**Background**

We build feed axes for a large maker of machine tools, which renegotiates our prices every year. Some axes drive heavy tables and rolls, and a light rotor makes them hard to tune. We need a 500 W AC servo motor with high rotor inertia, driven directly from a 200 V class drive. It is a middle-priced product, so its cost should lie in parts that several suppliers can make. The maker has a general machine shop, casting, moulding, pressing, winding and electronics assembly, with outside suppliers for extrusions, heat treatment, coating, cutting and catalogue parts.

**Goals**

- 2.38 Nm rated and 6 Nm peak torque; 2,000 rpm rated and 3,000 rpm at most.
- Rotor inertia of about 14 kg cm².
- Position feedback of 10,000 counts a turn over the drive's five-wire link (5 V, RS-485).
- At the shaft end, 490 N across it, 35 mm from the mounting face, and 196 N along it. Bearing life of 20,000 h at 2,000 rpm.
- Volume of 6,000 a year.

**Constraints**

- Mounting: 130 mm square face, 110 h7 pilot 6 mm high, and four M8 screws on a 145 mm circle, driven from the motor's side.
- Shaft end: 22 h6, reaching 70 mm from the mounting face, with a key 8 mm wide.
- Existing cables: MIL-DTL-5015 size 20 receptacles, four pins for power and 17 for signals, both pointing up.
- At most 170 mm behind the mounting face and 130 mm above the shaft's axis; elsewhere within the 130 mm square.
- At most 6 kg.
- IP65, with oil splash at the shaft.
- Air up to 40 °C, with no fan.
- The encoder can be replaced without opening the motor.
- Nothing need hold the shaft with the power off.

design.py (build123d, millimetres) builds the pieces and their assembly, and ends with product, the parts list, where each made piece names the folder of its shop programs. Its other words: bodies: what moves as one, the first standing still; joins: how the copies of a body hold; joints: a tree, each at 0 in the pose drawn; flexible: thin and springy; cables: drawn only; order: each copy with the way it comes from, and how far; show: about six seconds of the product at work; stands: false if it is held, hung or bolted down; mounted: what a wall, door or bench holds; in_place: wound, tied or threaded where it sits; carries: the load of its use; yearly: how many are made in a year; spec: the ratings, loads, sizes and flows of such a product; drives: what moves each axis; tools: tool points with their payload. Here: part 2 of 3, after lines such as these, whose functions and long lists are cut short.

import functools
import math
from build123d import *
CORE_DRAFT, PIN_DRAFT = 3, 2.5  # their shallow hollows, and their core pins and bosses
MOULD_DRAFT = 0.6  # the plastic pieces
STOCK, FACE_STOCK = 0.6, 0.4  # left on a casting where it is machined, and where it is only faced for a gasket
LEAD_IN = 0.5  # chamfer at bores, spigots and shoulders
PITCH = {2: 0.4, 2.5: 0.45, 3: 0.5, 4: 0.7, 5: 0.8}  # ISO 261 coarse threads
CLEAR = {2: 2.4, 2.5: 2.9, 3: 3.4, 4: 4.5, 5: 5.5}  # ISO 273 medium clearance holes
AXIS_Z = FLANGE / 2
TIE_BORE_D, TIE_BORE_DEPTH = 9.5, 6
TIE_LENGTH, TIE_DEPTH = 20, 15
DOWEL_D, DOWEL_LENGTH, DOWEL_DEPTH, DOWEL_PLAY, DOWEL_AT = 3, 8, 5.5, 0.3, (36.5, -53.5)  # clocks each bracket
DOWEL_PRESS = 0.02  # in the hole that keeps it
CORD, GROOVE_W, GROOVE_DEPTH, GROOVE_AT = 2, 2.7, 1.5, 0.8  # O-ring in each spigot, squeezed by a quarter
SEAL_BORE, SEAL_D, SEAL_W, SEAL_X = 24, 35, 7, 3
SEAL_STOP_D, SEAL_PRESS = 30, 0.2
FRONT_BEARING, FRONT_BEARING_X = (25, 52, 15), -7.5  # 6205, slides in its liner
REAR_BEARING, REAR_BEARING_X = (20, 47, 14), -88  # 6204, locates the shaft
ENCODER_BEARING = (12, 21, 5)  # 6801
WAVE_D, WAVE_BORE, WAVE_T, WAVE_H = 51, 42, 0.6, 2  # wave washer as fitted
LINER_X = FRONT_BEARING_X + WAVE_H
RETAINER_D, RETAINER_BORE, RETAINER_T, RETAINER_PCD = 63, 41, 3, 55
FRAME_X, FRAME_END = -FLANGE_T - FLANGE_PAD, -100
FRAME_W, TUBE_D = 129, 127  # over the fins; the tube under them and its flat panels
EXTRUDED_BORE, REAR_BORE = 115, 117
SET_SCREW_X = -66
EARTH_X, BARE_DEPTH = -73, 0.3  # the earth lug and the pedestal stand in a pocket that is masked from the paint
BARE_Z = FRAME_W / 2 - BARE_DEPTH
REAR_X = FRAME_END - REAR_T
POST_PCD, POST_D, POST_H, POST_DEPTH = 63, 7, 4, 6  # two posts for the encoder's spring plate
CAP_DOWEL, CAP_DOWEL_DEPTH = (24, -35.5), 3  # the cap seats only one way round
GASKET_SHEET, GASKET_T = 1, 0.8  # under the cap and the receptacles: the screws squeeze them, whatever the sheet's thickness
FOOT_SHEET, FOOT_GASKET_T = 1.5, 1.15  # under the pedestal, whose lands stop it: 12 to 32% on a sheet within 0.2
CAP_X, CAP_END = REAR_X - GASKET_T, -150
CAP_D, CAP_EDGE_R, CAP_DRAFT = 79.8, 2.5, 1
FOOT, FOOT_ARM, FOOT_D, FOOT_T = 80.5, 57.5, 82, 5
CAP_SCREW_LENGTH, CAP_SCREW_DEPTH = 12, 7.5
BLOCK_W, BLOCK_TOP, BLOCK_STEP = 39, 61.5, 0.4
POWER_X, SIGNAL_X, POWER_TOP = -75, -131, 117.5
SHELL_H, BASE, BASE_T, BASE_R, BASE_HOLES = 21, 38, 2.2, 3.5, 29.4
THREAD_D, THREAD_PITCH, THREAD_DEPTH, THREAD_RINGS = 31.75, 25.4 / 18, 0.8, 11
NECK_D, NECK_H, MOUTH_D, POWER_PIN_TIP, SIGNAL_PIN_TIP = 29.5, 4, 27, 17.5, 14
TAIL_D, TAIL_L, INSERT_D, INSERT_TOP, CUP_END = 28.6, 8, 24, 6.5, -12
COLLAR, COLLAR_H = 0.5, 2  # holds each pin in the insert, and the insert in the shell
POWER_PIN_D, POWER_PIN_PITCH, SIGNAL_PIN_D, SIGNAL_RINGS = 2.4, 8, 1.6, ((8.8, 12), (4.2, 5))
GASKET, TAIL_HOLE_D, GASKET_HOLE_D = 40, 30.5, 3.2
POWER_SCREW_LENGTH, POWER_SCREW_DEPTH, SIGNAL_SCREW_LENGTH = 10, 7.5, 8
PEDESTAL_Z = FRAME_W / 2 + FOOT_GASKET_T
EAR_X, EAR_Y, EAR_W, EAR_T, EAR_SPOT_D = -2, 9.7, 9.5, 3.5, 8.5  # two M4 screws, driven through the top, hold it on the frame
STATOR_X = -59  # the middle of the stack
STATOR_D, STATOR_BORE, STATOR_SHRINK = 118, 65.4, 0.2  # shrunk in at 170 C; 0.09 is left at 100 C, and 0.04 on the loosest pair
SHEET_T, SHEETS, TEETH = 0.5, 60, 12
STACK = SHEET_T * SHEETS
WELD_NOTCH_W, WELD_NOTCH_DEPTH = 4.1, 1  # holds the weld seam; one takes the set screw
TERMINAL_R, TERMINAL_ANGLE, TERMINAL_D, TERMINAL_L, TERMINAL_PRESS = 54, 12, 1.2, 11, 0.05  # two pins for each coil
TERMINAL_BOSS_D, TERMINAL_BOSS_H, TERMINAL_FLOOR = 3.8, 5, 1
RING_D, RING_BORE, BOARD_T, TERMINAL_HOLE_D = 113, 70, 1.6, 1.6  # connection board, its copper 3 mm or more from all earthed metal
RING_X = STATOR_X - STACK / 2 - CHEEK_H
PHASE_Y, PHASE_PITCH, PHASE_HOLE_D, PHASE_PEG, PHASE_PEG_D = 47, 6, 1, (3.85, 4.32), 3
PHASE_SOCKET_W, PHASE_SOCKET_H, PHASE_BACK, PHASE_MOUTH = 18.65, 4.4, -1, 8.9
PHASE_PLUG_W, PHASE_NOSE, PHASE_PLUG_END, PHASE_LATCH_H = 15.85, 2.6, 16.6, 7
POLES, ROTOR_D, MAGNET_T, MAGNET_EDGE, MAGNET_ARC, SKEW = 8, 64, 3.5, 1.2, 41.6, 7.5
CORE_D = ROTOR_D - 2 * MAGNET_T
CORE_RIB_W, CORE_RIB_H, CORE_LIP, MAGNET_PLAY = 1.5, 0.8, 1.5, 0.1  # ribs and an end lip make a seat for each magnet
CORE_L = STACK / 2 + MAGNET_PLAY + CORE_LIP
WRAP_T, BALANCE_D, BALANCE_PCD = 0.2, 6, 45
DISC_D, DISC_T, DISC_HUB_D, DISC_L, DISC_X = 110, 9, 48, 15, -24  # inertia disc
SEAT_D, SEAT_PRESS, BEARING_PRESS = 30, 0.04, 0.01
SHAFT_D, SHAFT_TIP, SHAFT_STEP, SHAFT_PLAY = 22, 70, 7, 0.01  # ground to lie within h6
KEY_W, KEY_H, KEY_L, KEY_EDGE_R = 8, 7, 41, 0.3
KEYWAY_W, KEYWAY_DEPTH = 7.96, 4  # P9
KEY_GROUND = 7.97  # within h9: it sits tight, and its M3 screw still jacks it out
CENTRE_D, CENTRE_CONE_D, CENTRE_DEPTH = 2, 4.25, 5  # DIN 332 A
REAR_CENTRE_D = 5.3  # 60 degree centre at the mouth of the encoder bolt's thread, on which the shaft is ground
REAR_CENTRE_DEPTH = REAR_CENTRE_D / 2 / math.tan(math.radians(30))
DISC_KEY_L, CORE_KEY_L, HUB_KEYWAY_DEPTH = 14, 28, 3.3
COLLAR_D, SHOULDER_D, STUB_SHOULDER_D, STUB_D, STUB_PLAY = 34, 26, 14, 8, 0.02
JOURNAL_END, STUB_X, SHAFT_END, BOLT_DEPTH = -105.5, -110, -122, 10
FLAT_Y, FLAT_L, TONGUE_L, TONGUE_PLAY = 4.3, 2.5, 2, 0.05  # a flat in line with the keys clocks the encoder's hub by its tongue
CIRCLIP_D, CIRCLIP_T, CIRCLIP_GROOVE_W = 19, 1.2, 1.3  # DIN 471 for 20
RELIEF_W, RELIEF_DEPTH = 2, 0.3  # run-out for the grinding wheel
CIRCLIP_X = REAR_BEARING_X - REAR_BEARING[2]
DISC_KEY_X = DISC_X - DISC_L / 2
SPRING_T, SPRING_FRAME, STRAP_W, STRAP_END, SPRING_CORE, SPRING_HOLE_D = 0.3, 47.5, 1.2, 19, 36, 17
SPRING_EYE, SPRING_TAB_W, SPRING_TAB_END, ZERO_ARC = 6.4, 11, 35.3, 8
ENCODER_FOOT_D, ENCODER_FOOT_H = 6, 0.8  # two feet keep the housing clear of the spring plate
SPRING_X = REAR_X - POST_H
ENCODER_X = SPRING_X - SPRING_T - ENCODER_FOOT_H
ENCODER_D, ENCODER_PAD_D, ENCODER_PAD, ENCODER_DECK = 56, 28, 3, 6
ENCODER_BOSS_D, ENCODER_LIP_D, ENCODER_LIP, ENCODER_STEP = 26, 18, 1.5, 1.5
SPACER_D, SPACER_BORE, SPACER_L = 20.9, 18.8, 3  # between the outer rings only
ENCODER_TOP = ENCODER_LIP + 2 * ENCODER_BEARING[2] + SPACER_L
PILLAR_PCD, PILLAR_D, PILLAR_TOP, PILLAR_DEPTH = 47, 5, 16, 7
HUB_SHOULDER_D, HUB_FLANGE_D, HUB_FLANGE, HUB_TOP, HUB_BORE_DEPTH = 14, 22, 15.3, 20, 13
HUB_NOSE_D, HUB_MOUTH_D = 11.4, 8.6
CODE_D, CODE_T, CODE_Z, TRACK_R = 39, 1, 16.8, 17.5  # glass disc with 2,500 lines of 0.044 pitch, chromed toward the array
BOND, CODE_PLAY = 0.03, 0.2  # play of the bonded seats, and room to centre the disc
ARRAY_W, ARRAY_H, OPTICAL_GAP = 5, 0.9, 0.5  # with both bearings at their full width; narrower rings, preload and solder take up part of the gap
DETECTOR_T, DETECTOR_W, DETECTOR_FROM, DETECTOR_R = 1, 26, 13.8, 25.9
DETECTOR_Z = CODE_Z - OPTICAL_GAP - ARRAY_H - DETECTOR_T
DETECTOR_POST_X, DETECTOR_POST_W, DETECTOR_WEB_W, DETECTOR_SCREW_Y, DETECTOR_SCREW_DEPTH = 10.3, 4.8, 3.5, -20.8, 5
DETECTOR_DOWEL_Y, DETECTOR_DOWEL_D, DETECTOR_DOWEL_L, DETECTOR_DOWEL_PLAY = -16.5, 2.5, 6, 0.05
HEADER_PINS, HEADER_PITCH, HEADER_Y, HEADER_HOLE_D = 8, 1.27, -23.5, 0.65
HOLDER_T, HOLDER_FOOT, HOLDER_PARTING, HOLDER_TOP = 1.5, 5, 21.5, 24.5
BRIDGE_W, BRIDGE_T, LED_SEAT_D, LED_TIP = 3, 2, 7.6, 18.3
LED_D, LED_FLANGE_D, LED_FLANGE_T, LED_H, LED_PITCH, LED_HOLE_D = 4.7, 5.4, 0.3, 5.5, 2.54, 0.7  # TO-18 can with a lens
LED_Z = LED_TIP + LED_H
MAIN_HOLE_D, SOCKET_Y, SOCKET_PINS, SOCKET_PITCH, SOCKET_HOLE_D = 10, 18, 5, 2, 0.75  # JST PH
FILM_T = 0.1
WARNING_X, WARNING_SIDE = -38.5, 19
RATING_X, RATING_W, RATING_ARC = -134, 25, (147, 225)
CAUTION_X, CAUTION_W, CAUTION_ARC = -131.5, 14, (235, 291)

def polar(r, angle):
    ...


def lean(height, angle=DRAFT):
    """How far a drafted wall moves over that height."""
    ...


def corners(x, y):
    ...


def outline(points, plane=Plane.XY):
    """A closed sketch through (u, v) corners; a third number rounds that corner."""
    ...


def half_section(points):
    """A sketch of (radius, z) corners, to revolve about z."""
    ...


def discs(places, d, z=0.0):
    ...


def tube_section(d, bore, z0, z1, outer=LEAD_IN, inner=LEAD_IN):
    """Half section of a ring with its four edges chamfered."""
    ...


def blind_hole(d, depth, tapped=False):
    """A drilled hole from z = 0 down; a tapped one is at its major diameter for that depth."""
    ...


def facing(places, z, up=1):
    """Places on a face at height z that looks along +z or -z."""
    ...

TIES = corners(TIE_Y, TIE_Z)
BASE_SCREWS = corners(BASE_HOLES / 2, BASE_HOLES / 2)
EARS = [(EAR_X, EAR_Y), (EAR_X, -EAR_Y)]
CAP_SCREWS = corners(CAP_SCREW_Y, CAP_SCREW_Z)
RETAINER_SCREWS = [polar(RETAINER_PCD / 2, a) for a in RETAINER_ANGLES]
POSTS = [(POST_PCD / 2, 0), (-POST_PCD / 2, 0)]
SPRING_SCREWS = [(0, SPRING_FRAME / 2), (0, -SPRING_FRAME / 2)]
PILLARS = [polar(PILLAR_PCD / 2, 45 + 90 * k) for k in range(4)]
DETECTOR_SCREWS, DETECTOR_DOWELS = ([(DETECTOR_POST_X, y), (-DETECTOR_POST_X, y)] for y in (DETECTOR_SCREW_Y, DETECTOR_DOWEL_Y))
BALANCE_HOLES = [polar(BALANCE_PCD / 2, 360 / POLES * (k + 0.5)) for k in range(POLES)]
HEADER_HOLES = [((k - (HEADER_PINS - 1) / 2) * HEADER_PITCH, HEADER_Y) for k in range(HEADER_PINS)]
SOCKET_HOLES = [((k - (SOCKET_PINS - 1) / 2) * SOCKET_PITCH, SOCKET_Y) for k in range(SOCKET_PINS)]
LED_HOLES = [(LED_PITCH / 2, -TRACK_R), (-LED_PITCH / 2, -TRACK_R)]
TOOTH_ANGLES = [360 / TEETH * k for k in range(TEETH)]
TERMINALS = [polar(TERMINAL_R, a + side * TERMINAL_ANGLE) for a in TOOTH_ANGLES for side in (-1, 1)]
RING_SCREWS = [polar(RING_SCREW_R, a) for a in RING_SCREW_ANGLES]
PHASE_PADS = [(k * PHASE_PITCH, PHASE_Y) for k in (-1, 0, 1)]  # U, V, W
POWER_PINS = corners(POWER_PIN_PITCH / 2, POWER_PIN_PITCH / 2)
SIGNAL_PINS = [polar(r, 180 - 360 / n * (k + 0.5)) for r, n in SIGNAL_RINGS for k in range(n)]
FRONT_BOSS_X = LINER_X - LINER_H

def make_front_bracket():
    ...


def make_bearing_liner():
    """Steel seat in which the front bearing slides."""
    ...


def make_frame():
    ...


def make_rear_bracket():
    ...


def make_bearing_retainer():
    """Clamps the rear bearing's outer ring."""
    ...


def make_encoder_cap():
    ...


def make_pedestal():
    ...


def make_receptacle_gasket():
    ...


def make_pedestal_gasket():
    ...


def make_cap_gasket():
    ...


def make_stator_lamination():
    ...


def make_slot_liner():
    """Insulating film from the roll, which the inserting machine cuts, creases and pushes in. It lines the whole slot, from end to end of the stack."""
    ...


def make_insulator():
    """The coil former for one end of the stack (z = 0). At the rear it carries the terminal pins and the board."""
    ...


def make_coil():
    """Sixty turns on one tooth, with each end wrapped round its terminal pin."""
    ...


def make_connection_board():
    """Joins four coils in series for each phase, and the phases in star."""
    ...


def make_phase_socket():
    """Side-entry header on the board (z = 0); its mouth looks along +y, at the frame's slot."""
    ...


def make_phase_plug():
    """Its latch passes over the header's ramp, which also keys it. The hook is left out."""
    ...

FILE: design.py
# ======== Rotor

# The shaft's steps from its tip rearward: diameter, rear end
SHAFT_STEPS = [
    (SHAFT_D - SHAFT_PLAY, SHAFT_STEP, True),
    (SEAL_BORE, LINER_X, True),
    (FRONT_BEARING[0] + BEARING_PRESS, FRONT_BOSS_X, True),
    (SEAT_D + SEAT_PRESS, DISC_X - DISC_L, True),
    (COLLAR_D, STATOR_X + CORE_L, False),
    (SEAT_D + SEAT_PRESS, STATOR_X - CORE_L - 1, True),
    (SHOULDER_D, REAR_BEARING_X, False),
    (REAR_BEARING[0] + BEARING_PRESS, JOURNAL_END, True),
    (STUB_SHOULDER_D, STUB_X, False),
    (STUB_D - STUB_PLAY, SHAFT_END, True)]
# Grooves: root diameter, front and rear wall. Four wheel run-outs and the circlip's
SHAFT_GROOVES = [
    (FRONT_BEARING[0] - 2 * RELIEF_DEPTH, FRONT_BOSS_X + RELIEF_W, FRONT_BOSS_X),
    (SEAT_D - 2 * RELIEF_DEPTH, DISC_X - DISC_L + RELIEF_W, DISC_X - DISC_L),
    (SEAT_D - 2 * RELIEF_DEPTH, STATOR_X + CORE_L, STATOR_X + CORE_L - RELIEF_W),
    (REAR_BEARING[0] - 2 * RELIEF_DEPTH, REAR_BEARING_X, REAR_BEARING_X - RELIEF_W),
    (CIRCLIP_D, CIRCLIP_X, CIRCLIP_X - CIRCLIP_GROOVE_W)]
# Keyways: the seat's diameter, their middle and their length. The output one runs out of the tip
KEYWAYS = [(SHAFT_D, SHAFT_TIP, 2 * KEY_L + KEY_W), (SEAT_D, DISC_KEY_X, DISC_KEY_L), (SEAT_D, STATOR_X, CORE_KEY_L)]


def shaft_profile(stock=0.0):
    """(radius, z) from the tip to the rear end, with a chamfer on each outer corner; stock stays on the ground steps."""
    points, front, before = [], SHAFT_TIP, 0
    for (d, rear, ground), after in zip(SHAFT_STEPS, [s[0] for s in SHAFT_STEPS[1:]] + [0]):
        r, s = d / 2, stock * ground
        c = LEAD_IN if before else 2 * LEAD_IN
        if 0 < d - before < 3:  # a low step is a cone, which the seal's lip and the bearing ride up
            points[-1:] = [(before / 2 + s, front - 2 * s), (r + s, front - 2 * s - (d - before))]
        else:
            points += [(r - c, front), (r + s, front - c - s)] if d > before else [(r + s, front)]
        points += [(r + s, rear + LEAD_IN + s), (r - LEAD_IN, rear)] if d > after else [(r + s, rear)]
        front, before = rear, d
    return points


def make_shaft():
    cone = (CENTRE_CONE_D - CENTRE_D) / 2 / math.tan(math.radians(30))
    with BuildPart() as shaft:
        revolve(half_section([(CENTRE_D / 2, SHAFT_TIP - cone), (CENTRE_CONE_D / 2, SHAFT_TIP), *shaft_profile(),
                              (REAR_CENTRE_D / 2, SHAFT_END), (0, SHAFT_END + REAR_CENTRE_DEPTH), (0, SHAFT_TIP - cone)]), Axis.Z)
        for d, front, rear in SHAFT_GROOVES:
            revolve(half_section([(d / 2, rear), (d / 2 + 1, rear), (d / 2 + 1, front), (d / 2, front)]), Axis.Z, mode=Mode.SUBTRACT)
        with Locations((0, 0, SHAFT_TIP)):
            add(blind_hole(CENTRE_D, CENTRE_DEPTH), mode=Mode.SUBTRACT)
        with Locations(*facing([(0, 0)], SHAFT_END, -1)):
            add(blind_hole(4, BOLT_DEPTH, True), mode=Mode.SUBTRACT)
        for d, middle, length in KEYWAYS:
            with BuildSketch(Plane(origin=(0, d / 2 - KEYWAY_DEPTH, middle), x_dir=(0, 0, 1), z_dir=(0, 1, 0))):
                SlotOverall(length, KEYWAY_W)
            extrude(amount=KEY_H, mode=Mode.SUBTRACT)
        with Locations((0, FLAT_Y, STUB_X)):
            Box(STUB_SHOULDER_D, STUB_SHOULDER_D, 2 * FLAT_L, align=(Align.CENTER, Align.MIN, Align.CENTER), mode=Mode.SUBTRACT)
    return shaft.part


def make_shaft_key():
    """Parallel key along x, with an M3 hole to jack it out."""
    with BuildPart() as key:
        with BuildSketch(Plane.YZ):
            RectangleRounded(KEY_GROUND, KEY_H, KEY_EDGE_R, align=(Align.CENTER, Align.MIN))
        extrude(amount=KEY_L / 2, both=True)
        Hole(3 / 2)
    return key.part


def make_round_key(length):
    with BuildPart() as key:
        with BuildSketch():
            SlotOverall(length, KEY_W)
        extrude(amount=KEY_H)
    return key.part


def hub_keyway(z):
    """The keyway in a bore that fits the shaft's seat; it looks along +x."""
    with BuildSketch(Plane.XY.offset(z)) as keyway:
        Rectangle(SEAT_D / 2 + HUB_KEYWAY_DEPTH, KEY_W, align=(Align.MIN, Align.CENTER))
    return keyway.sketch


DISC_BACK = [(DISC_HUB_D / 2 - 1, -DISC_L), (DISC_HUB_D / 2, 1 - DISC_L), (DISC_HUB_D / 2, -DISC_T), (DISC_D / 2 - 1, -DISC_T), (DISC_D / 2, 1 - DISC_T)]


def make_inertia_disc():
    """Gives the rotor 10 of its 14 kg cm2."""
    r = SEAT_D / 2
    with BuildPart() as disc:
        revolve(half_section([*DISC_BACK, (DISC_D / 2, -1), (DISC_D / 2 - 1, 0), (r + LEAD_IN, 0), (r, -LEAD_IN), (r, LEAD_IN - DISC_L), (r + LEAD_IN, -DISC_L)]), Axis.Z)
        extrude(hub_keyway(0), amount=-DISC_L, mode=Mode.SUBTRACT)
    return disc.part


def core_section():
    """The seats of one row of magnets. The ribs stand half the skew off the keyway, so that the second core, turned over, gives the other half."""
    with BuildSketch() as section:
        Circle(CORE_D / 2)
        with PolarLocations(CORE_D / 2, POLES, 180 / POLES + SKEW / 2):
            RectangleRounded(2 * CORE_RIB_H, CORE_RIB_W, 0.3)
    return section.sketch


CORE_LIP_D = CORE_D + 2 * CORE_RIB_H + 0.4


def make_rotor_core():
    """Back iron of one row of magnets; its holes take the balancing putty."""
    r = SEAT_D / 2
    with BuildPart() as core:
        extrude(core_section(), amount=CORE_L)
        extrude(discs([(0, 0)], CORE_LIP_D, CORE_L), amount=-CORE_LIP)
        revolve(half_section([(0, 0), (r + LEAD_IN, 0), (r, LEAD_IN), (r, CORE_L - LEAD_IN), (r + LEAD_IN, CORE_L), (0, CORE_L)]), Axis.Z, mode=Mode.SUBTRACT)
        extrude(hub_keyway(0), amount=CORE_L, mode=Mode.SUBTRACT)
        with Locations(*BALANCE_HOLES):
            Hole(BALANCE_D / 2)
    return core.part


def make_magnet():
    """Thick in the middle and thin at the edges, for a sine-shaped field."""
    r, half = CORE_D / 2, MAGNET_ARC / 2
    with BuildPart() as magnet:
        with BuildSketch():
            with BuildLine():
                ThreePointArc(polar(r, -half), (r, 0), polar(r, half))
                Line(polar(r, half), polar(r + MAGNET_EDGE, half))
                ThreePointArc(polar(r + MAGNET_EDGE, half), (r + MAGNET_T, 0), polar(r + MAGNET_EDGE, -half))
                Line(polar(r + MAGNET_EDGE, -half), polar(r, -half))
            make_face()
        extrude(amount=STACK / 2)
    return magnet.part


def make_ring(d, bore, h):
    """A plain ring standing on z = 0."""
    with BuildPart() as ring:
        with BuildSketch():
            Circle(d / 2)
            Circle(bore / 2, mode=Mode.SUBTRACT)
        extrude(amount=h)
    return ring.part


def make_magnet_wrap():
    return make_ring(ROTOR_D + 2 * WRAP_T, ROTOR_D, STACK)


# ======== Encoder

ENCODER_STEP_D = ENCODER_D - 2 * HOLDER_T - 0.1


@functools.cache
def encoder_casting():
    """The encoder's housing as it leaves the die, which parts at the front of its deck."""
    r, bore, top = ENCODER_D / 2, ENCODER_BEARING[1] / 2 - STOCK, ENCODER_TOP + STOCK
    step = ENCODER_DECK - ENCODER_STEP
    with BuildPart() as casting:
        revolve(half_section([
            (ENCODER_LIP_D / 2 + 0.2, 0), (ENCODER_PAD_D / 2, 0), (ENCODER_PAD_D / 2 + 0.3, ENCODER_PAD, 1), (r, ENCODER_PAD), (r - 0.1, step),
            (ENCODER_STEP_D / 2, step), (ENCODER_STEP_D / 2 - 0.2, ENCODER_DECK), (ENCODER_BOSS_D / 2 + lean(top - ENCODER_DECK), ENCODER_DECK, 0.8),
            (ENCODER_BOSS_D / 2, top), (bore, top), (bore - lean(top, 2), ENCODER_LIP + STOCK), (ENCODER_LIP_D / 2, ENCODER_LIP + STOCK)]), Axis.Z)
        extrude(discs(PILLARS, PILLAR_D, PILLAR_TOP), amount=ENCODER_DECK - PILLAR_TOP, taper=-2)
        extrude(discs(SPRING_SCREWS, ENCODER_FOOT_D, -ENCODER_FOOT_H), amount=ENCODER_PAD + ENCODER_FOOT_H, taper=-CORE_DRAFT)
        with BuildSketch(Plane.XY.offset(DETECTOR_Z + FACE_STOCK)):
            for screw, dowel in zip(DETECTOR_SCREWS, DETECTOR_DOWELS):
                SlotCenterPoint(tuple((Vector(screw) + Vector(dowel)) / 2)[:2], screw, DETECTOR_POST_W)
        extrude(amount=ENCODER_DECK - DETECTOR_Z - FACE_STOCK, taper=-2)
        # A web ties each of the detector's posts to the pillar beside it
        with BuildSketch(Plane.XY.offset(DETECTOR_Z - 1)):
            for dowel, pillar in zip(DETECTOR_DOWELS, PILLARS[:1:-1]):
                SlotCenterPoint(tuple((Vector(dowel) + Vector(pillar)) / 2)[:2], pillar, DETECTOR_WEB_W)
        extrude(amount=ENCODER_DECK - DETECTOR_Z + 1, taper=-2)
    return casting.part


def make_encoder_housing():
    """The bearings' floor and the detector's posts are cut in one set-up, and set the optical gap."""
    r = (ENCODER_BEARING[1] + BOND) / 2
    with BuildPart() as housing:
        add(encoder_casting())
        revolve(half_section([(0, ENCODER_LIP), (r, ENCODER_LIP), (r, ENCODER_TOP + STOCK - LEAD_IN),
                              (r + LEAD_IN, ENCODER_TOP + STOCK), (0, ENCODER_TOP + STOCK)]), Axis.Z, mode=Mode.SUBTRACT)
        extrude(discs(DETECTOR_SCREWS + DETECTOR_DOWELS, DETECTOR_POST_W + 2, DETECTOR_Z), amount=2 * FACE_STOCK, mode=Mode.SUBTRACT)
        with Locations(*SPRING_SCREWS):
            Hole(2.5 / 2)
        with Locations(*facing(PILLARS, PILLAR_TOP)):
            add(blind_hole(2.5, PILLAR_DEPTH, True), mode=Mode.SUBTRACT)
        with Locations(*facing(DETECTOR_SCREWS, DETECTOR_Z)):
            add(blind_hole(2, DETECTOR_SCREW_DEPTH, True), mode=Mode.SUBTRACT)
        with Locations(*facing(DETECTOR_DOWELS, DETECTOR_Z)):
            add(blind_hole(DETECTOR_DOWEL_D - DOWEL_PRESS, DOWEL_DEPTH), mode=Mode.SUBTRACT)
    return housing.part


def make_bearing_spacer():
    """Holds the outer rings apart, so that a push on the front inner ring passes through the balls of both bearings."""
    with BuildPart() as spacer:
        revolve(tube_section(SPACER_D, SPACER_BORE, 0, SPACER_L, 0.1, 0.1), Axis.Z)
    return spacer.part


HUB_FRONT = ENCODER_X - STUB_X
HUB_TIP = HUB_FRONT - TONGUE_L
HUB_D = ENCODER_BEARING[0] - BOND


def hub_profile():
    """(radius, z) of the hub's outside from its front end."""
    r, seat, c = HUB_D / 2, (ENCODER_BEARING[0] - CODE_PLAY) / 2, 0.3
    return [(HUB_NOSE_D / 2, HUB_TIP), (HUB_NOSE_D / 2, HUB_FRONT), (r, HUB_FRONT + LEAD_IN), (r, ENCODER_TOP),
            (HUB_SHOULDER_D / 2, ENCODER_TOP), (HUB_SHOULDER_D / 2, HUB_FLANGE + 0.5),
            (HUB_FLANGE_D / 2, HUB_FLANGE + 0.5), (HUB_FLANGE_D / 2, CODE_Z), (seat, CODE_Z), (seat, HUB_TOP - c), (seat - c, HUB_TOP)]


def make_encoder_hub():
    """Slips over the shaft's stub; the M4 bolt draws it against the shoulder, and its tongue lies on the flat there."""
    with BuildPart() as hub:
        revolve(half_section([(STUB_D / 2, HUB_FRONT + 0.2), (HUB_MOUTH_D / 2, HUB_FRONT), (HUB_MOUTH_D / 2, HUB_TIP), *hub_profile(),
                              (CLEAR[4] / 2, HUB_TOP), (CLEAR[4] / 2, HUB_FRONT + 1)]), Axis.Z)
        with Locations(*facing([(0, 0)], HUB_FRONT, -1)):
            add(blind_hole(STUB_D, HUB_BORE_DEPTH), mode=Mode.SUBTRACT)
        with Locations((0, FLAT_Y + TONGUE_PLAY, HUB_FRONT)):
            Box(HUB_D, HUB_D, TONGUE_L, align=(Align.CENTER, Align.MAX, Align.MAX), mode=Mode.SUBTRACT)
    return hub.part


def make_code_disc():
    return make_ring(CODE_D, ENCODER_BEARING[0], CODE_T)


def make_holder_ring():
    """Keeps dust off the disc, carries the main board, and holds the LED on a bridge."""
    bore, seat = ENCODER_D - 2 * HOLDER_T, LED_Z - LED_FLANGE_T
    level = Plane.XY.offset(HOLDER_PARTING)
    ends = [(HOLDER_FOOT, PILLAR_TOP, HOLDER_PARTING - BRIDGE_T / 2, LED_TIP), (HOLDER_TOP, HOLDER_TOP, HOLDER_PARTING + BRIDGE_T / 2, seat)]
    with BuildPart() as holder:
        for wall, pillar, bridge, tube in ends:
            slant = lean(abs(wall - HOLDER_PARTING), MOULD_DRAFT)
            revolve(half_section([(bore / 2, HOLDER_PARTING), (ENCODER_D / 2, HOLDER_PARTING), (ENCODER_D / 2 - slant, wall), (bore / 2 + slant, wall)]), Axis.Z)
            for k in range(4):
                a, b = PILLAR_PCD / 2 - PILLAR_D / 2 - 0.2, ENCODER_D / 2 - HOLDER_T / 2
                lug = outline([(a, -PILLAR_D / 2 - 0.2, PILLAR_D / 2), (b, -PILLAR_D / 2 - 0.2), (b, PILLAR_D / 2 + 0.2), (a, PILLAR_D / 2 + 0.2, PILLAR_D / 2)], level)
                extrude(Rot(0, 0, 45 + 90 * k) * lug, amount=pillar - HOLDER_PARTING, taper=MOULD_DRAFT)
            bar = [(u, v - TRACK_R) for u, v in corners(PILLARS[0][0], BRIDGE_W / 2)]
            extrude(outline(bar, level), amount=bridge - HOLDER_PARTING, taper=2 * MOULD_DRAFT)
            extrude(discs([(0, -TRACK_R)], LED_SEAT_D, HOLDER_PARTING), amount=tube - HOLDER_PARTING, taper=2 * MOULD_DRAFT)
        with Locations(*PILLARS):
            Hole(2.7 / 2)
        with Locations((0, -TRACK_R)):
            Hole((LED_D + 0.1) / 2)
    return holder.part


def make_spring_plate():
    """A square frame of eight thin straps round a stiff middle. They bend under run-out and take torque lengthwise; the slots trim the encoder's zero."""
    a, out, inside, eye, core = SPRING_FRAME / 2, (SPRING_FRAME + STRAP_W) / 2, (SPRING_FRAME - STRAP_W) / 2, SPRING_EYE / 2, SPRING_CORE / 2
    quarter = [(SPRING_TAB_END, SPRING_TAB_W / 2, 2), (out, SPRING_TAB_W / 2, 1), (out, out, 2), (eye, out, 1), (eye, a + eye, 1.5)]
    half = quarter + [(-u, v, r) for u, v, r in reversed(quarter)]
    window = [(STRAP_END - inside + core, core, 2), (STRAP_END, inside, 0.6)]
    with BuildPart() as plate:
        with BuildSketch():
            add(outline(half + [(-u, -v, r) for u, v, r in half]))
            Circle(SPRING_HOLE_D / 2, mode=Mode.SUBTRACT)
            for turn, side in ((0, window + [(eye, inside, 1), (eye, a - eye, 1.5)]), (90, window)):
                with PolarLocations(0, 2, turn):
                    add(outline(side + [(-u, v, r) for u, v, r in reversed(side)]), mode=Mode.SUBTRACT)
            for middle in (0, 180):
                SlotArc(Edge.make_three_point_arc(*[polar(POST_PCD / 2, middle + k * ZERO_ARC / 2) for k in (-1, 0, 1)]), GASKET_HOLE_D, mode=Mode.SUBTRACT)
            add(discs(SPRING_SCREWS, 2.7), mode=Mode.SUBTRACT)
        extrude(amount=SPRING_T)
    return plate.part


def make_detector_board():
    with BuildPart() as board:
        with BuildSketch():
            with Locations((0, -DETECTOR_FROM)):
                Rectangle(DETECTOR_W, DETECTOR_R, align=(Align.CENTER, Align.MAX))
            Circle(DETECTOR_R, mode=Mode.INTERSECT)
            for places, d in ((DETECTOR_SCREWS, 2.2), (DETECTOR_DOWELS, DETECTOR_DOWEL_D + DETECTOR_DOWEL_PLAY), (HEADER_HOLES, HEADER_HOLE_D)):
                add(discs(places, d), mode=Mode.SUBTRACT)
        extrude(amount=DETECTOR_T)
    return board.part


def make_detector_array():
    """Its photodiodes are strips at the pitch of the disc's lines, and so are their own mask."""
    with BuildPart() as array:
        Box(ARRAY_W, ARRAY_W, ARRAY_H, align=(Align.CENTER, Align.CENTER, Align.MIN))
    return array.part


def make_encoder_board():
    with BuildPart() as board:
        with BuildSketch():
            Circle(ENCODER_D / 2)
            Circle(MAIN_HOLE_D / 2, mode=Mode.SUBTRACT)
            for places, d in ((PILLARS, 2.7), (HEADER_HOLES, HEADER_HOLE_D), (SOCKET_HOLES, SOCKET_HOLE_D), (LED_HOLES, LED_HOLE_D)):
                add(discs(places, d), mode=Mode.SUBTRACT)
        extrude(amount=BOARD_T)
    return board.part


def make_board_header():
    """Stacking pin header from the detector board (z = 0 on its top) to the main board."""
    gap = HOLDER_TOP - DETECTOR_Z - DETECTOR_T
    with BuildPart() as header:
        with BuildSketch(Plane.XY, Plane.XY.offset(gap - 1)):
            with Locations((0, HEADER_Y)):
                Rectangle(HEADER_PINS * HEADER_PITCH, 2.1)
        extrude(amount=1)
        extrude(discs(HEADER_HOLES, 0.45, -DETECTOR_T - 0.8), amount=gap + DETECTOR_T + BOARD_T + 1.6)
    return header.part


def make_led():
    with BuildPart() as led:
        revolve(half_section([(0, 0), (LED_FLANGE_D / 2, 0), (LED_FLANGE_D / 2, LED_FLANGE_T), (LED_D / 2, LED_FLANGE_T), (LED_D / 2, LED_H - 1.5),
                              (LED_D / 2 - 0.4, LED_H - 1.5), (LED_D / 2 - 0.4, LED_H, 1.4), (0, LED_H)]), Axis.Z)
        with BuildSketch():
            with GridLocations(LED_PITCH, 0, 2, 1):
                Circle(0.45 / 2)
        extrude(amount=-4)
    return led.part


SOCKET_W, SOCKET_DEPTH, SOCKET_H, PLUG_END = 11.9, 7.6, 4.8, 8.5


def make_encoder_socket():
    """Side-entry header; its mouth looks along +y, and the slot in its roof keys the plug."""
    with BuildPart() as socket:
        with Locations((0, -1.35, 0)):
            Box(SOCKET_W, SOCKET_DEPTH, SOCKET_H, align=(Align.CENTER, Align.MIN, Align.MIN))
        with Locations((0, 1.4, 0.5)):
            Box(SOCKET_W - 1, SOCKET_DEPTH, SOCKET_H - 1, align=(Align.CENTER, Align.MIN, Align.MIN), mode=Mode.SUBTRACT)
            Box(5, SOCKET_DEPTH, SOCKET_H, align=(Align.CENTER, Align.MIN, Align.MIN), mode=Mode.SUBTRACT)
        extrude(discs([(u, 0) for u, _ in SOCKET_HOLES], 0.5), amount=-BOARD_T - 1.4)
    return socket.part


def make_encoder_plug():
    with BuildPart() as plug:
        with Locations((0, 1.4, 0.5)):
            Box(SOCKET_W - 1.1, PLUG_END - 1.4, SOCKET_H - 1.05, align=(Align.CENTER, Align.MIN, Align.MIN))
            Box(4.8, PLUG_END - 1.4, SOCKET_H - 0.5, align=(Align.CENTER, Align.MIN, Align.MIN))
    return plug.part


# ======== Bought parts

def make_receptacle_shell():
    """Box-mounting shell, standing on z = 0, with its polarising key toward -x."""
    crest, root = THREAD_D / 2, THREAD_D / 2 - THREAD_DEPTH
    thread = []
    for k in range(THREAD_RINGS):
        z = NECK_H + k * THREAD_PITCH
        thread += [(root, z), (crest, z + 0.38 * THREAD_PITCH), (crest, z + 0.52 * THREAD_PITCH), (root, z + 0.9 * THREAD_PITCH)]
    with BuildPart() as shell:
        with BuildSketch():
            RectangleRounded(BASE, BASE, BASE_R)
            Circle(INSERT_D / 2, mode=Mode.SUBTRACT)
            add(discs(BASE_SCREWS, GASKET_HOLE_D), mode=Mode.SUBTRACT)
        extrude(amount=BASE_T)
        fillet(shell.faces().sort_by(Axis.Z)[-1].outer_wire().edges(), 0.5)
        revolve(half_section([
            (INSERT_D / 2, -TAIL_L), (TAIL_D / 2, -TAIL_L), (TAIL_D / 2, 1), (NECK_D / 2, 1), (NECK_D / 2, NECK_H), *thread,
            (crest - 0.3, SHELL_H - 1), (root - 0.3, SHELL_H), (MOUTH_D / 2 + 0.3, SHELL_H), (MOUTH_D / 2, SHELL_H - 0.3),
            (MOUTH_D / 2, INSERT_TOP), (INSERT_D / 2, INSERT_TOP)]), Axis.Z)
        with BuildSketch(Plane.XY.offset(INSERT_TOP)):
            with Locations((-MOUTH_D / 2, 0)):
                RectangleRounded(2.4, 2, 0.6)
        extrude(amount=SHELL_H - INSERT_TOP - 1)
        extrude(discs([(0, 0)], INSERT_D + 2 * COLLAR), amount=COLLAR_H, mode=Mode.SUBTRACT)
    return shell.part


def make_insert(pins, d):
    with BuildPart() as insert:
        with BuildSketch(Plane.XY.offset(-TAIL_L)):
            Circle(INSERT_D / 2)
            add(discs(pins, d), mode=Mode.SUBTRACT)
        extrude(amount=TAIL_L + INSERT_TOP)
        extrude(discs([(0, 0)], INSERT_D + 2 * COLLAR), amount=COLLAR_H)
        extrude(discs(pins, d + 2 * COLLAR), amount=COLLAR_H, mode=Mode.SUBTRACT)
    return insert.part


def make_contact(d, tip):
    """A pin with a round tip and a solder cup."""
    cup = d / 2 + COLLAR
    with BuildPart() as pin:
        revolve(half_section([(0, CUP_END + 3), (cup - 0.4, CUP_END + 3), (cup - 0.4, CUP_END), (cup, CUP_END), (cup, -TAIL_L),
                              (d / 2, -TAIL_L), (d / 2, tip, d / 2 - 0.1), (0, tip)]), Axis.Z)
        extrude(discs([(0, 0)], 2 * cup), amount=COLLAR_H)
    return pin.part

def make_bearing_ring(size, inner):
    bore, d, w = size
    land, ball = bore + 0.32 * (d - bore), 0.28 * (d - bore)
    with BuildPart() as ring:
        revolve(tube_section(land, bore, 0, w, 0.1, 0.3) if inner else tube_section(d, land + 0.6, 0, w, 0.3, 0.1), Axis.Z)
        with Locations((0, 0, w / 2)):
            Torus((d + bore) / 4, ball / 2 + 0.01 * inner, mode=Mode.SUBTRACT if inner else Mode.ADD)
    return ring.part


SEAL_SPRING = (SEAL_BORE / 2 + 2, -2.2, 0.8)  # garter spring: radius, height, coil radius


def make_oil_seal():
    """Lip seal with its open side outward, toward the oil; z = 0 is that face."""
    r, lip = (SEAL_D + SEAL_PRESS) / 2, SEAL_BORE / 2 - 0.15
    with BuildPart() as seal:
        revolve(half_section([
            (r, 0, 0.4), (r - 1.7, 0, 0.4), (r - 1.7, 1.4 - SEAL_W), (lip + 2, 1.4 - SEAL_W), (lip + 1.4, -3.4), (lip + 1.4, -1.4), (lip + 2, -1),
            (lip + 2, -0.5), (lip + 0.8, -0.5), (lip, -1.8), (lip + 0.7, -4), (lip + 0.9, -SEAL_W), (r - 0.5, -SEAL_W), (r, 1 - SEAL_W)]), Axis.Z)
    return seal.part


def make_torus(r, cord):
    with BuildPart() as ring:
        Torus(r, cord / 2)
    return ring.part


def make_wave_washer():
    """Three waves, pressed from 4 mm to the fitted height."""
    rise, steps = (WAVE_H - WAVE_T) / 2, 48
    with BuildPart() as washer:
        for half in (0, 180):
            cuts = []
            for k in range(steps // 2 + 1):
                angle = half + 360 * k / steps
                z = rise * (1 + math.cos(math.radians(3 * angle)))
                cuts.append(Rot(0, 0, angle) * half_section([(WAVE_BORE / 2, z), (WAVE_D / 2, z), (WAVE_D / 2, z + WAVE_T), (WAVE_BORE / 2, z + WAVE_T)]))
            loft(cuts, ruled=True)
    return washer.part


def make_circlip():
    with BuildPart() as clip:
        with BuildSketch():
            with Locations((0, -0.5)):
                Circle(CIRCLIP_D / 2 + 2.1)
            with Locations((2.4, CIRCLIP_D / 2 + 1.8), (-2.4, CIRCLIP_D / 2 + 1.8)):
                Circle(2.1)
                Circle(1, mode=Mode.SUBTRACT)
            Circle(CIRCLIP_D / 2, mode=Mode.SUBTRACT)
            Rectangle(1.2, CIRCLIP_D, align=(Align.CENTER, Align.MIN), mode=Mode.SUBTRACT)
        extrude(amount=CIRCLIP_T)
    return clip.part


SOCKET_HEADS = {3: (5.5, 2.5), 4: (7, 3), 5: (8.5, 4)}  # ISO 4762: head, key
PAN_HEADS = {2: (4, 1.6), 2.5: (5, 2.1), 3: (5.6, 2.4), 4: (8, 3.1)}  # ISO 7045: head, height
SPRING_WASHERS = {4: (7.6, 1), 5: (9.2, 1.3)}  # captive: diameter, thickness
TOOTHED_WASHERS = {3: (6, 0.4), 4: (8, 0.5)}  # captive, DIN 6798: they bite through the coat and carry the earth


def shank(d, length):
    return [(0, -length), (0.38 * d, -length), (d / 2, 0.12 * d - length), (d / 2, 0)]


def under_head(head, washer):
    """Outline from the bearing face to the head's rim, round the captive washer if there is one."""
    if not washer:
        return [(head / 2, 0)], 0
    across, t = washer
    return [(across / 2, 0), (across / 2, t - 0.2), (head / 2 - 0.4, t - 0.1), (head / 2, t + 0.1)], t


def make_socket_screw(d, length, washer=None):
    head, key = SOCKET_HEADS[d]
    rim, base = under_head(head, washer)
    with BuildPart() as screw:
        revolve(half_section([*shank(d, length - base), *rim, (head / 2, base + 0.9 * d), (0.45 * head, base + d), (0, base + d)]), Axis.Z)
        with BuildSketch(Plane.XY.offset(base + d)):
            RegularPolygon(key / 2, 6, major_radius=False)
        extrude(amount=-0.55 * d, mode=Mode.SUBTRACT)
    return screw.part


def make_pan_screw(d, length, washer=None):
    head, h = PAN_HEADS[d]
    rim, base = under_head(head, washer)
    with BuildPart() as screw:
        revolve(half_section([*shank(d, length - base), *rim, (head / 2, base + h, 0.55 * h), (0, base + h)]), Axis.Z)
        for w, l in ((0.22 * d, d), (d, 0.22 * d)):
            extrude(outline(corners(w / 2, l / 2), Plane.XY.offset(base + h)), amount=-0.55 * h, taper=8, mode=Mode.SUBTRACT)
    return screw.part


SET_SCREW_L = 5


def make_set_screw():
    with BuildPart() as screw:
        revolve(half_section([*shank(4, SET_SCREW_L), (0, 0)]), Axis.Z)
        with BuildSketch():
            RegularPolygon(1, 6, major_radius=False)
        extrude(amount=-2, mode=Mode.SUBTRACT)
    return screw.part


def make_pin(d, length, point):
    with BuildPart() as pin:
        Cylinder(d / 2, length, align=(Align.CENTER, Align.CENTER, Align.MIN))
        chamfer(pin.edges().filter_by(GeomType.CIRCLE), point)
    return pin.part


def make_tapping_screw(d=2.2, length=6.5, head=4.2, h=1.8):
    with BuildPart() as screw:
        revolve(half_section([(0, -length), (0.1 * d, -length), (d / 2, 0.8 * d - length), (d / 2, 0), (head / 2, 0), (head / 2, h, 0.45 * h), (0, h)]), Axis.Z)
        for w, l in ((0.22 * d, d), (d, 0.22 * d)):
            extrude(outline(corners(w / 2, l / 2), Plane.XY.offset(h)), amount=-0.55 * h, taper=8, mode=Mode.SUBTRACT)
    return screw.part


LUG_T, LUG_NECK, LUG_BARREL, LUG_BARREL_D = 0.8, 5, 7, 3.8


def make_earth_lug():
    """Crimped ring terminal with its barrel toward +x."""
    with BuildPart() as lug:
        with BuildSketch():
            Circle(4)
            Rectangle(LUG_NECK + 1, 3, align=(Align.MIN, Align.CENTER))
            Circle(4.3 / 2, mode=Mode.SUBTRACT)
        extrude(amount=LUG_T)
        with BuildSketch(Plane(origin=(LUG_NECK, 0, LUG_BARREL_D / 2 + 0.1), z_dir=(1, 0, 0))):
            Circle(LUG_BARREL_D / 2)
            Circle(1.1, mode=Mode.SUBTRACT)
        extrude(amount=LUG_BARREL)
    return lug.part


def make_warning_label():
    with BuildPart() as label:
        extrude(outline([(*polar(WARNING_SIDE / math.sqrt(3), 90 + 120 * k), 1.5) for k in range(3)]), amount=FILM_T)
    return label.part


def make_cap_label(x, w, arc):
    """A film on the cap's round wall, in the cap's own frame."""
    z0, z1 = CAP_X - x - w / 2, CAP_X - x + w / 2
    r0, r1 = (CAP_D / 2 - lean(z, CAP_DRAFT) for z in (z0, z1))
    with BuildPart() as label:
        revolve(Rot(0, 0, 180 - arc[1]) * half_section([(r0, z0), (r0 + FILM_T, z0), (r1 + FILM_T, z1), (r1, z1)]), Axis.Z, arc[1] - arc[0])
    return label.part


# ======== Places in the product

def ahead(x):
    """On the axis at x, with z toward the shaft's tip."""
    return Plane(origin=(x, 0, AXIS_Z), x_dir=(0, 1, 0), z_dir=(1, 0, 0)).location


def astern(x):
    """On the axis at x, with z toward the cap."""
    return Plane(origin=(x, 0, AXIS_Z), x_dir=(0, -1, 0), z_dir=(-1, 0, 0)).location


def above(x, height, y=0.0):
    """Upright, at that height over the axis."""
    return Location((x, y, AXIS_Z + height))


def encoder(z):
    return astern(ENCODER_X - z)


POWER_Z, SIGNAL_BASE = POWER_TOP - SHELL_H, BLOCK_TOP + GASKET_T
MAIN_TOP = HOLDER_TOP + BOARD_T
ROWS = [ahead(STATOR_X) * Rot(0, 0, 90), astern(STATOR_X) * Rot(0, 0, 90)]  # both cores, with their keyways up
MAGNET_PLACES = [row * Rot(0, 0, 360 / POLES * k + SKEW / 2) for row in ROWS for k in range(POLES)]

if __name__ == "__main__":
    lamination, insulator, coil, magnet = make_stator_lamination(), make_insulator(), make_coil(), make_magnet()
    shell, gasket, dowel = make_receptacle_shell(), make_receptacle_gasket(), make_pin(DOWEL_D, DOWEL_LENGTH, 0.3)
    slot_liner, core, ring_screw = make_slot_liner(), make_rotor_core(), make_tapping_screw()
    terminal, detector_dowel = make_pin(TERMINAL_D, TERMINAL_L, 0.35), make_pin(DETECTOR_DOWEL_D, DETECTOR_DOWEL_L, 0.25)
    power_pin, signal_pin = make_contact(POWER_PIN_D, POWER_PIN_TIP), make_contact(SIGNAL_PIN_D, SIGNAL_PIN_TIP)
    small_inner, small_outer = make_bearing_ring(ENCODER_BEARING, True), make_bearing_ring(ENCODER_BEARING, False)
    front_screw, rear_screw, retainer_screw = make_socket_screw(5, TIE_LENGTH), make_socket_screw(5, TIE_LENGTH, SPRING_WASHERS[5]), make_socket_screw(3, 10)
    cap_screw, pedestal_screw = make_pan_screw(3, CAP_SCREW_LENGTH, TOOTHED_WASHERS[3]), make_pan_screw(4, 10, TOOTHED_WASHERS[4])
    power_screw, signal_screw = (make_pan_screw(3, length, TOOTHED_WASHERS[3]) for length in (POWER_SCREW_LENGTH, SIGNAL_SCREW_LENGTH))
    post_screw, plate_screw, board_screw, detector_screw = make_pan_screw(3, 5), make_pan_screw(2.5, 5), make_pan_screw(2.5, 16), make_pan_screw(2, 5)
    stack_rear, ring_middle = STATOR_X - STACK / 2, GROOVE_AT + GROOVE_W / 2
    squeezed = Pos(0, 0, (GASKET_T - GASKET_SHEET) / 2)
    assembly = Compound(children=[
        ahead(FRAME_END) * make_frame(),  # Frame-1
        ahead(0) * make_front_bracket(),  # Front bracket-1
        ahead(LINER_X) * make_bearing_liner(),  # Bearing liner-1
        ahead(FRAME_X - ring_middle) * make_torus((STATOR_D + CORD) / 2 - GROOVE_DEPTH, CORD),  # Front O-ring-1
        *[ahead(-TIE_BORE_DEPTH) * Pos(*p) * front_screw for p in TIES],  # Front screw
        ahead(SEAL_X) * make_oil_seal(),  # Oil seal-1
        ahead(SEAL_X + SEAL_SPRING[1]) * make_torus(SEAL_SPRING[0], 2 * SEAL_SPRING[2]),  # Oil seal garter-1
        ahead(FRONT_BEARING_X) * make_wave_washer(),  # Wave washer-1
        astern(FRONT_BEARING_X) * make_bearing_ring(FRONT_BEARING, False),  # Front bearing outer-1
        astern(FRAME_END) * make_rear_bracket(),  # Rear bracket-1
        ahead(FRAME_END + ring_middle) * make_torus((REAR_BORE + CORD) / 2 - GROOVE_DEPTH, CORD),  # Rear O-ring-1
        *[astern(REAR_X) * Pos(*p) * rear_screw for p in TIES],  # Rear screw
        ahead(FRAME_X - DOWEL_LENGTH / 2 - 0.7) * Pos(*DOWEL_AT) * dowel,  # Dowel-1
        astern(FRAME_END + DOWEL_LENGTH / 2 + 0.7) * Pos(*DOWEL_AT) * dowel,  # Dowel-2
        astern(REAR_X + DOWEL_LENGTH / 2 + 0.7) * Pos(*CAP_DOWEL) * dowel,  # Dowel-3
        astern(REAR_BEARING_X) * make_bearing_ring(REAR_BEARING, False),  # Rear bearing outer-1
        ahead(REAR_BEARING_X) * make_bearing_retainer(),  # Bearing retainer-1
        *[ahead(REAR_BEARING_X + RETAINER_T) * Pos(*p) * retainer_screw for p in RETAINER_SCREWS],  # Retainer screw
        *[ahead(stack_rear + k * SHEET_T) * lamination for k in range(SHEETS)],  # Stator lamination
        *[ahead(stack_rear) * Rot(0, 0, a + 180 / TEETH) * slot_liner for a in TOOTH_ANGLES],  # Slot liner
        *[end * insulator for end in (ahead(stack_rear + STACK), astern(stack_rear))],  # Insulator
        *[ahead(stack_rear - TERMINAL_FLOOR - TERMINAL_L) * Pos(*p) * terminal for p in TERMINALS],  # Terminal pin
        *[ahead(STATOR_X) * Rot(0, 0, a) * coil for a in TOOTH_ANGLES],  # Coil
        astern(RING_X) * make_connection_board(),  # Connection board-1
        *[astern(RING_X - BOARD_T) * Pos(*p) * ring_screw for p in RING_SCREWS],  # Ring screw
        astern(RING_X - BOARD_T) * Pos(0, PHASE_Y) * make_phase_socket(),  # Phase socket-1
        astern(RING_X - BOARD_T) * Pos(0, PHASE_Y) * make_phase_plug(),  # Phase plug-1
        Location((SET_SCREW_X, WELD_NOTCH_DEPTH - STATOR_D / 2 - SET_SCREW_L, AXIS_Z), (90, 0, 0)) * make_set_screw(),  # Stator set screw-1
        ahead(0) * make_shaft(),  # Shaft-1
        above(SHAFT_TIP - KEY_L / 2, SHAFT_D / 2 - KEYWAY_DEPTH) * make_shaft_key(),  # Shaft key-1
        above(DISC_KEY_X, SEAT_D / 2 - KEYWAY_DEPTH) * make_round_key(DISC_KEY_L),  # Disc key-1
        above(STATOR_X, SEAT_D / 2 - KEYWAY_DEPTH) * make_round_key(CORE_KEY_L),  # Core key-1
        ahead(DISC_X) * Rot(0, 0, 90) * make_inertia_disc(),  # Inertia disc-1
        *[row * core for row in ROWS],  # Rotor core
        *[place * magnet for place in MAGNET_PLACES],  # Magnet
        ahead(stack_rear) * make_magnet_wrap(),  # Magnet wrap-1
        astern(FRONT_BEARING_X) * make_bearing_ring(FRONT_BEARING, True),  # Front bearing inner-1
        astern(REAR_BEARING_X) * make_bearing_ring(REAR_BEARING, True),  # Rear bearing inner-1
        astern(CIRCLIP_X) * make_circlip(),  # Circlip-1
        above(EARTH_X, BARE_Z) * make_earth_lug(),  # Earth lug-1
        above(EARTH_X, BARE_Z + LUG_T) * make_pan_screw(4, 6, TOOTHED_WASHERS[4]),  # Earth screw-1
        above(POWER_X, FRAME_W / 2 + (FOOT_GASKET_T - FOOT_SHEET) / 2) * make_pedestal_gasket(),  # Pedestal gasket-1
        above(POWER_X, PEDESTAL_Z) * make_pedestal(),  # Pedestal-1
        *[above(POWER_X + u, BARE_Z + EAR_T, v) * pedestal_screw for u, v in EARS],  # Pedestal screw
        above(POWER_X, POWER_Z - GASKET_T) * squeezed * gasket,  # Receptacle gasket-1
        above(POWER_X, POWER_Z) * shell,  # Power receptacle-1
        above(POWER_X, POWER_Z) * make_insert(POWER_PINS, POWER_PIN_D),  # Power insert-1
        *[above(POWER_X + u, POWER_Z, v) * power_pin for u, v in POWER_PINS],  # Power pin
        *[above(POWER_X + u, POWER_Z + BASE_T, v) * power_screw for u, v in BASE_SCREWS],  # Power screw
        astern(SPRING_X) * make_spring_plate(),  # Spring plate-1
        *[astern(SPRING_X - SPRING_T) * Pos(*p) * post_screw for p in POSTS],  # Post screw
        *[ahead(SPRING_X) * Pos(*p) * plate_screw for p in SPRING_SCREWS],  # Plate screw
        encoder(0) * make_encoder_housing(),  # Encoder housing-1
        *[encoder(ENCODER_LIP + k * (ENCODER_BEARING[2] + SPACER_L)) * small_outer for k in range(2)],  # Encoder bearing outer
        *[encoder(ENCODER_LIP + k * (ENCODER_BEARING[2] + SPACER_L)) * small_inner for k in range(2)],  # Encoder bearing inner
        encoder(ENCODER_LIP + ENCODER_BEARING[2]) * make_bearing_spacer(),  # Bearing spacer-1
        encoder(0) * make_encoder_hub(),  # Encoder hub-1
        encoder(CODE_Z) * make_code_disc(),  # Code disc-1
        encoder(HUB_TOP) * make_socket_screw(4, 16, SPRING_WASHERS[4]),  # Encoder bolt-1
        encoder(DETECTOR_Z) * make_detector_board(),  # Detector board-1
        encoder(DETECTOR_Z + DETECTOR_T) * Pos(0, -TRACK_R) * make_detector_array(),  # Detector array-1
        *[encoder(DETECTOR_Z + DETECTOR_T + 0.2 - DETECTOR_DOWEL_L) * Pos(*p) * detector_dowel for p in DETECTOR_DOWELS],  # Detector dowel
        *[encoder(DETECTOR_Z + DETECTOR_T) * Pos(*p) * detector_screw for p in DETECTOR_SCREWS],  # Detector screw
        encoder(DETECTOR_Z + DETECTOR_T) * make_board_header(),  # Board header-1
        encoder(0) * make_holder_ring(),  # Holder ring-1
        ahead(ENCODER_X - LED_Z) * Pos(0, -TRACK_R) * make_led(),  # LED-1
        encoder(HOLDER_TOP) * make_encoder_board(),  # Encoder board-1
        *[encoder(MAIN_TOP) * Pos(*p) * board_screw for p in PILLARS],  # Board screw
        encoder(MAIN_TOP) * Pos(0, SOCKET_Y) * make_encoder_socket(),  # Encoder socket-1
        encoder(MAIN_TOP) * Pos(0, SOCKET_Y) * make_encoder_plug(),  # Encoder plug-1
        astern(REAR_X) * squeezed * make_cap_gasket(),  # Cap gasket-1
        astern(CAP_X) * make_encoder_cap(),  # Encoder cap-1
        *[astern(CAP_X - FOOT_T) * Pos(*p) * cap_screw for p in CAP_SCREWS],  # Cap screw
        above(SIGNAL_X, BLOCK_TOP) * squeezed * gasket,  # Receptacle gasket-2
        above(SIGNAL_X, SIGNAL_BASE) * shell,  # Signal receptacle-1
        above(SIGNAL_X, SIGNAL_BASE) * make_insert(SIGNAL_PINS, SIGNAL_PIN_D),  # Signal insert-1
        *[above(SIGNAL_X + u, SIGNAL_BASE, v) * signal_pin for u, v in SIGNAL_PINS],  # Signal pin
        *[above(SIGNAL_X + u, SIGNAL_BASE + BASE_T, v) * signal_screw for u, v in BASE_SCREWS],  # Signal screw
        Location((WARNING_X, -TUBE_D / 2, AXIS_Z - 3), (90, 0, 0)) * make_warning_label(),  # Warning label-1
        astern(CAP_X) * make_cap_label(RATING_X, RATING_W, RATING_ARC),  # Rating label-1
        astern(CAP_X) * make_cap_label(CAUTION_X, CAUTION_W, CAUTION_ARC),  # Caution label-1
    ])


def copies(name, count, first=1):
    return [f"{name}-{k}" for k in range(first, first + count)]


def made(name, material, finish):
    return {name: {"folder": name.lower().replace(" ", "_"), "material": material, "finish": finish}}


def with_washer(head, d, length, kind, finish="blackened steel"):
    """A bought screw with a captive washer."""
    _, t = {"spring": SPRING_WASHERS, "toothed": TOOTHED_WASHERS}[kind][d]
    return {"bought": f"{head} screw M{d} x {length} with captive {kind} washer", "material": "steel", "finish": finish,
            "threads": [{"male": True, "d": d, "pitch": PITCH[d], "from": [0, 0, 0], "to": [0, 0, t - length]}]}


def put(names, way=None, travel=0):
    step = {"put": [names] if isinstance(names, str) else names}
    return {**step, "from": way, "travel": travel} if way else step


def point(place, x=0.0, y=0.0, z=0.0):
    return list((place * Pos(x, y, z)).position)


def lead(d, colour, *stations):
    return {"d": d, "finish": f"{colour} plastic", "through": [["housing", at, way] for at, way in stations]}


FRONT, BACK, UP, DOWN, RIGHT, LEFT = [1, 0, 0], [-1, 0, 0], [0, 0, 1], [0, 0, -1], [0, 1, 0], [0, -1, 0]
BLACK = "#1b1b1d paint"
POWER_UNIT = "circular receptacle MS3102A20-4P, 4 pins, 23 A, 500 V"
SIGNAL_UNIT = "circular receptacle MS3102A20-29P, 17 pins, 13 A, 500 V"
SEAL_UNIT = "oil seal 24 x 35 x 7, NBR, with garter spring"
PLUG_UNIT = "JST PH connector, 5 ways, 2 A: header S5B-PH-K and plug PHR-5"
PHASE_UNIT = "Molex Micro-Fit 3.0 connector, 3 of 5 ways fitted, 8.5 A rms, 600 V: header 43650-0500 and latching plug 43645-0500"
CORES, TERMINAL_PINS = copies("Rotor core", 2), copies("Terminal pin", len(TERMINALS))
LAMINATIONS, COILS, MAGNETS = copies("Stator lamination", SHEETS), copies("Coil", TEETH), copies("Magnet", 2 * POLES)
POWER_PARTS = ["Power receptacle-1", "Power insert-1", *copies("Power pin", len(POWER_PINS))]
SIGNAL_PARTS = ["Signal receptacle-1", "Signal insert-1", *copies("Signal pin", len(SIGNAL_PINS))]

# Contacts are lettered clockwise from the key
POWER_PIN, SIGNAL_PIN = dict(zip("BADC", POWER_PINS)), dict(zip("ABCDEFGHJKLMNPRST", SIGNAL_PINS))
POWER_WIRE, POWER_BEND, SIGNAL_WIRE, SIGNAL_BEND = 1.7, 5.2, 1.1, 3.5
CUPS = POWER_Z + CUP_END
LOWER_RUN, UPPER_RUN, FOLD = BARE_Z + 6, CUPS - POWER_BEND, 14
MIDDLE_RUN = (LOWER_RUN + UPPER_RUN) / 2


def in_pedestal(u, v, height):
    return point(above(POWER_X, height), u, v)


def phase_lead(colour, pad, letter, low, high):
    """Up from the plug and folded once in the pedestal, so that the receptacle can be tipped back clear of its hole."""
    (u, v), start = POWER_PIN[letter], point(astern(RING_X - BOARD_T), pad[0], PHASE_Y + PHASE_PLUG_END, PHASE_SOCKET_H / 2)
    across, on = Vector(0, high - low, UPPER_RUN - LOWER_RUN).normalized(), Vector(u - FOLD, v - high).normalized()
    return lead(POWER_WIRE, colour, (start, UP), (in_pedestal(start[0] - POWER_X + 7, low, LOWER_RUN), FRONT), (in_pedestal(FOLD, low, LOWER_RUN), FRONT),
                (in_pedestal(FOLD + POWER_BEND, (low + high) / 2, MIDDLE_RUN), list(across)), (in_pedestal(FOLD, high, UPPER_RUN), BACK),
                (in_pedestal(u - POWER_BEND * on.X, v - POWER_BEND * on.Y, UPPER_RUN), list(on)), (in_pedestal(u, v, CUPS), UP))


def earth_lead():
    """From the lug once round inside the fold: it is the longest lead, and the last to part."""
    start = point(above(EARTH_X, BARE_Z), LUG_NECK + LUG_BARREL, 0, LUG_BARREL_D / 2 + 0.1)
    return lead(POWER_WIRE, "green", (start, FRONT), (in_pedestal(FOLD + 6, -5, LOWER_RUN - 1), [0, -0.8, 0.6]), (in_pedestal(FOLD, -10, MIDDLE_RUN - 2.5), BACK),
                (in_pedestal(1, -9, MIDDLE_RUN), BACK), (in_pedestal(-7, -1, MIDDLE_RUN), RIGHT), (in_pedestal(1, 7, MIDDLE_RUN), FRONT),
                (in_pedestal(8, 0, MIDDLE_RUN + 1), LEFT), (in_pedestal(2, -6, UPPER_RUN - 1), BACK), (in_pedestal(*POWER_PIN["D"], CUPS), UP))


def harness_wire(k, colour, letter, rise):
    """From way k of the plug round a loop behind the main board, which lets the cap come off before the plug is pulled."""
    x, y, z = point(encoder(MAIN_TOP), SOCKET_HOLES[k][0], SOCKET_Y + PLUG_END, SOCKET_H / 2)
    behind, lane, low = x - 2 * SIGNAL_BEND, 10 - 1.3 * k, AXIS_Z - 5
    return lead(SIGNAL_WIRE, colour, ([x, y, z], UP), ([x - SIGNAL_BEND, y, z + SIGNAL_BEND], BACK), ([behind, y, z], DOWN),
                ([behind, lane, low], DOWN), ([behind, -1.3, low - lane - 1.3], LEFT), ([behind, -lane - 2.6, low], UP),
                ([behind, -lane - 2.6, z + rise], UP), (point(above(SIGNAL_X, SIGNAL_BASE + CUP_END), *SIGNAL_PIN[letter]), UP))


POWER_LEADS = [phase_lead(*wire) for wire in zip(("red", "white", "black"), PHASE_PADS, "ABC", (4, 0, -4), (9, 5, -9))]
HARNESS = [harness_wire(k, *wire) for k, wire in enumerate(zip(("green", "purple", "blue", "black", "red"), "JLKGH", (0, 6, 3, -3, 5)))]

product = {
    "name": "AC servo motor, 500 W, high inertia, 130 mm flange",
    "yearly": 6000,
    "pieces": {
        **made("Frame", "aluminium 6063-T6", BLACK),
        **made("Front bracket", "aluminium A356", BLACK),  # flange face, pilot and seats are masked and stay bright
        **made("Rear bracket", "aluminium A380", BLACK),
        **made("Pedestal", "aluminium A380", "#2a2a2d paint"),
        **made("Encoder cap", "aluminium A380", "#38383b paint"),
        **made("Bearing liner", "mild steel S235", "steel"),
        **made("Bearing retainer", "steel DC01", "zinc steel"),
        **made("Stator lamination", "electrical steel M400-50A", "steel"),
        **made("Insulator", "PBT-GF30 V0", "#e6dfc8 plastic"),
        **made("Connection board", "FR4", "green plastic"),
        **made("Shaft", "steel C45", "steel"),
        **made("Shaft key", "steel C45", "steel"),
        **made("Inertia disc", "steel C45", "blackened steel"),
        **made("Rotor core", "sintered steel", "steel"),
        **made("Encoder housing", "aluminium A380", "aluminium"),
        **made("Bearing spacer", "mild steel S235", "steel"),
        **made("Encoder hub", "brass C360", "brass"),
        **made("Holder ring", "PBT-GF30", "black plastic"),
        **made("Spring plate", "stainless spring steel 301", "stainless steel"),
        **made("Detector board", "FR4", "green plastic"),
        **made("Encoder board", "FR4", "green plastic"),
        **made("Cap gasket", "rubber NBR", "black rubber"),
        **made("Pedestal gasket", "rubber NBR", "black rubber"),
        **made("Receptacle gasket", "rubber NBR", "black rubber"),
        "Coil": {"bought": "enamelled copper winding wire 0.75, grade 2, class F, 60 turns, 3.2 A", "material": "copper", "finish": "copper", "grams": 24},
        "Slot liner": {"bought": "slot insulation DMD 0.25, class F, 9 kV, slit roll 30 wide", "material": "PET", "finish": "white plastic", "grams": 0.5},
        "Terminal pin": {"bought": "knurled bobbin terminal pin 1.2 x 11, tinned brass", "material": "brass", "finish": "tin"},
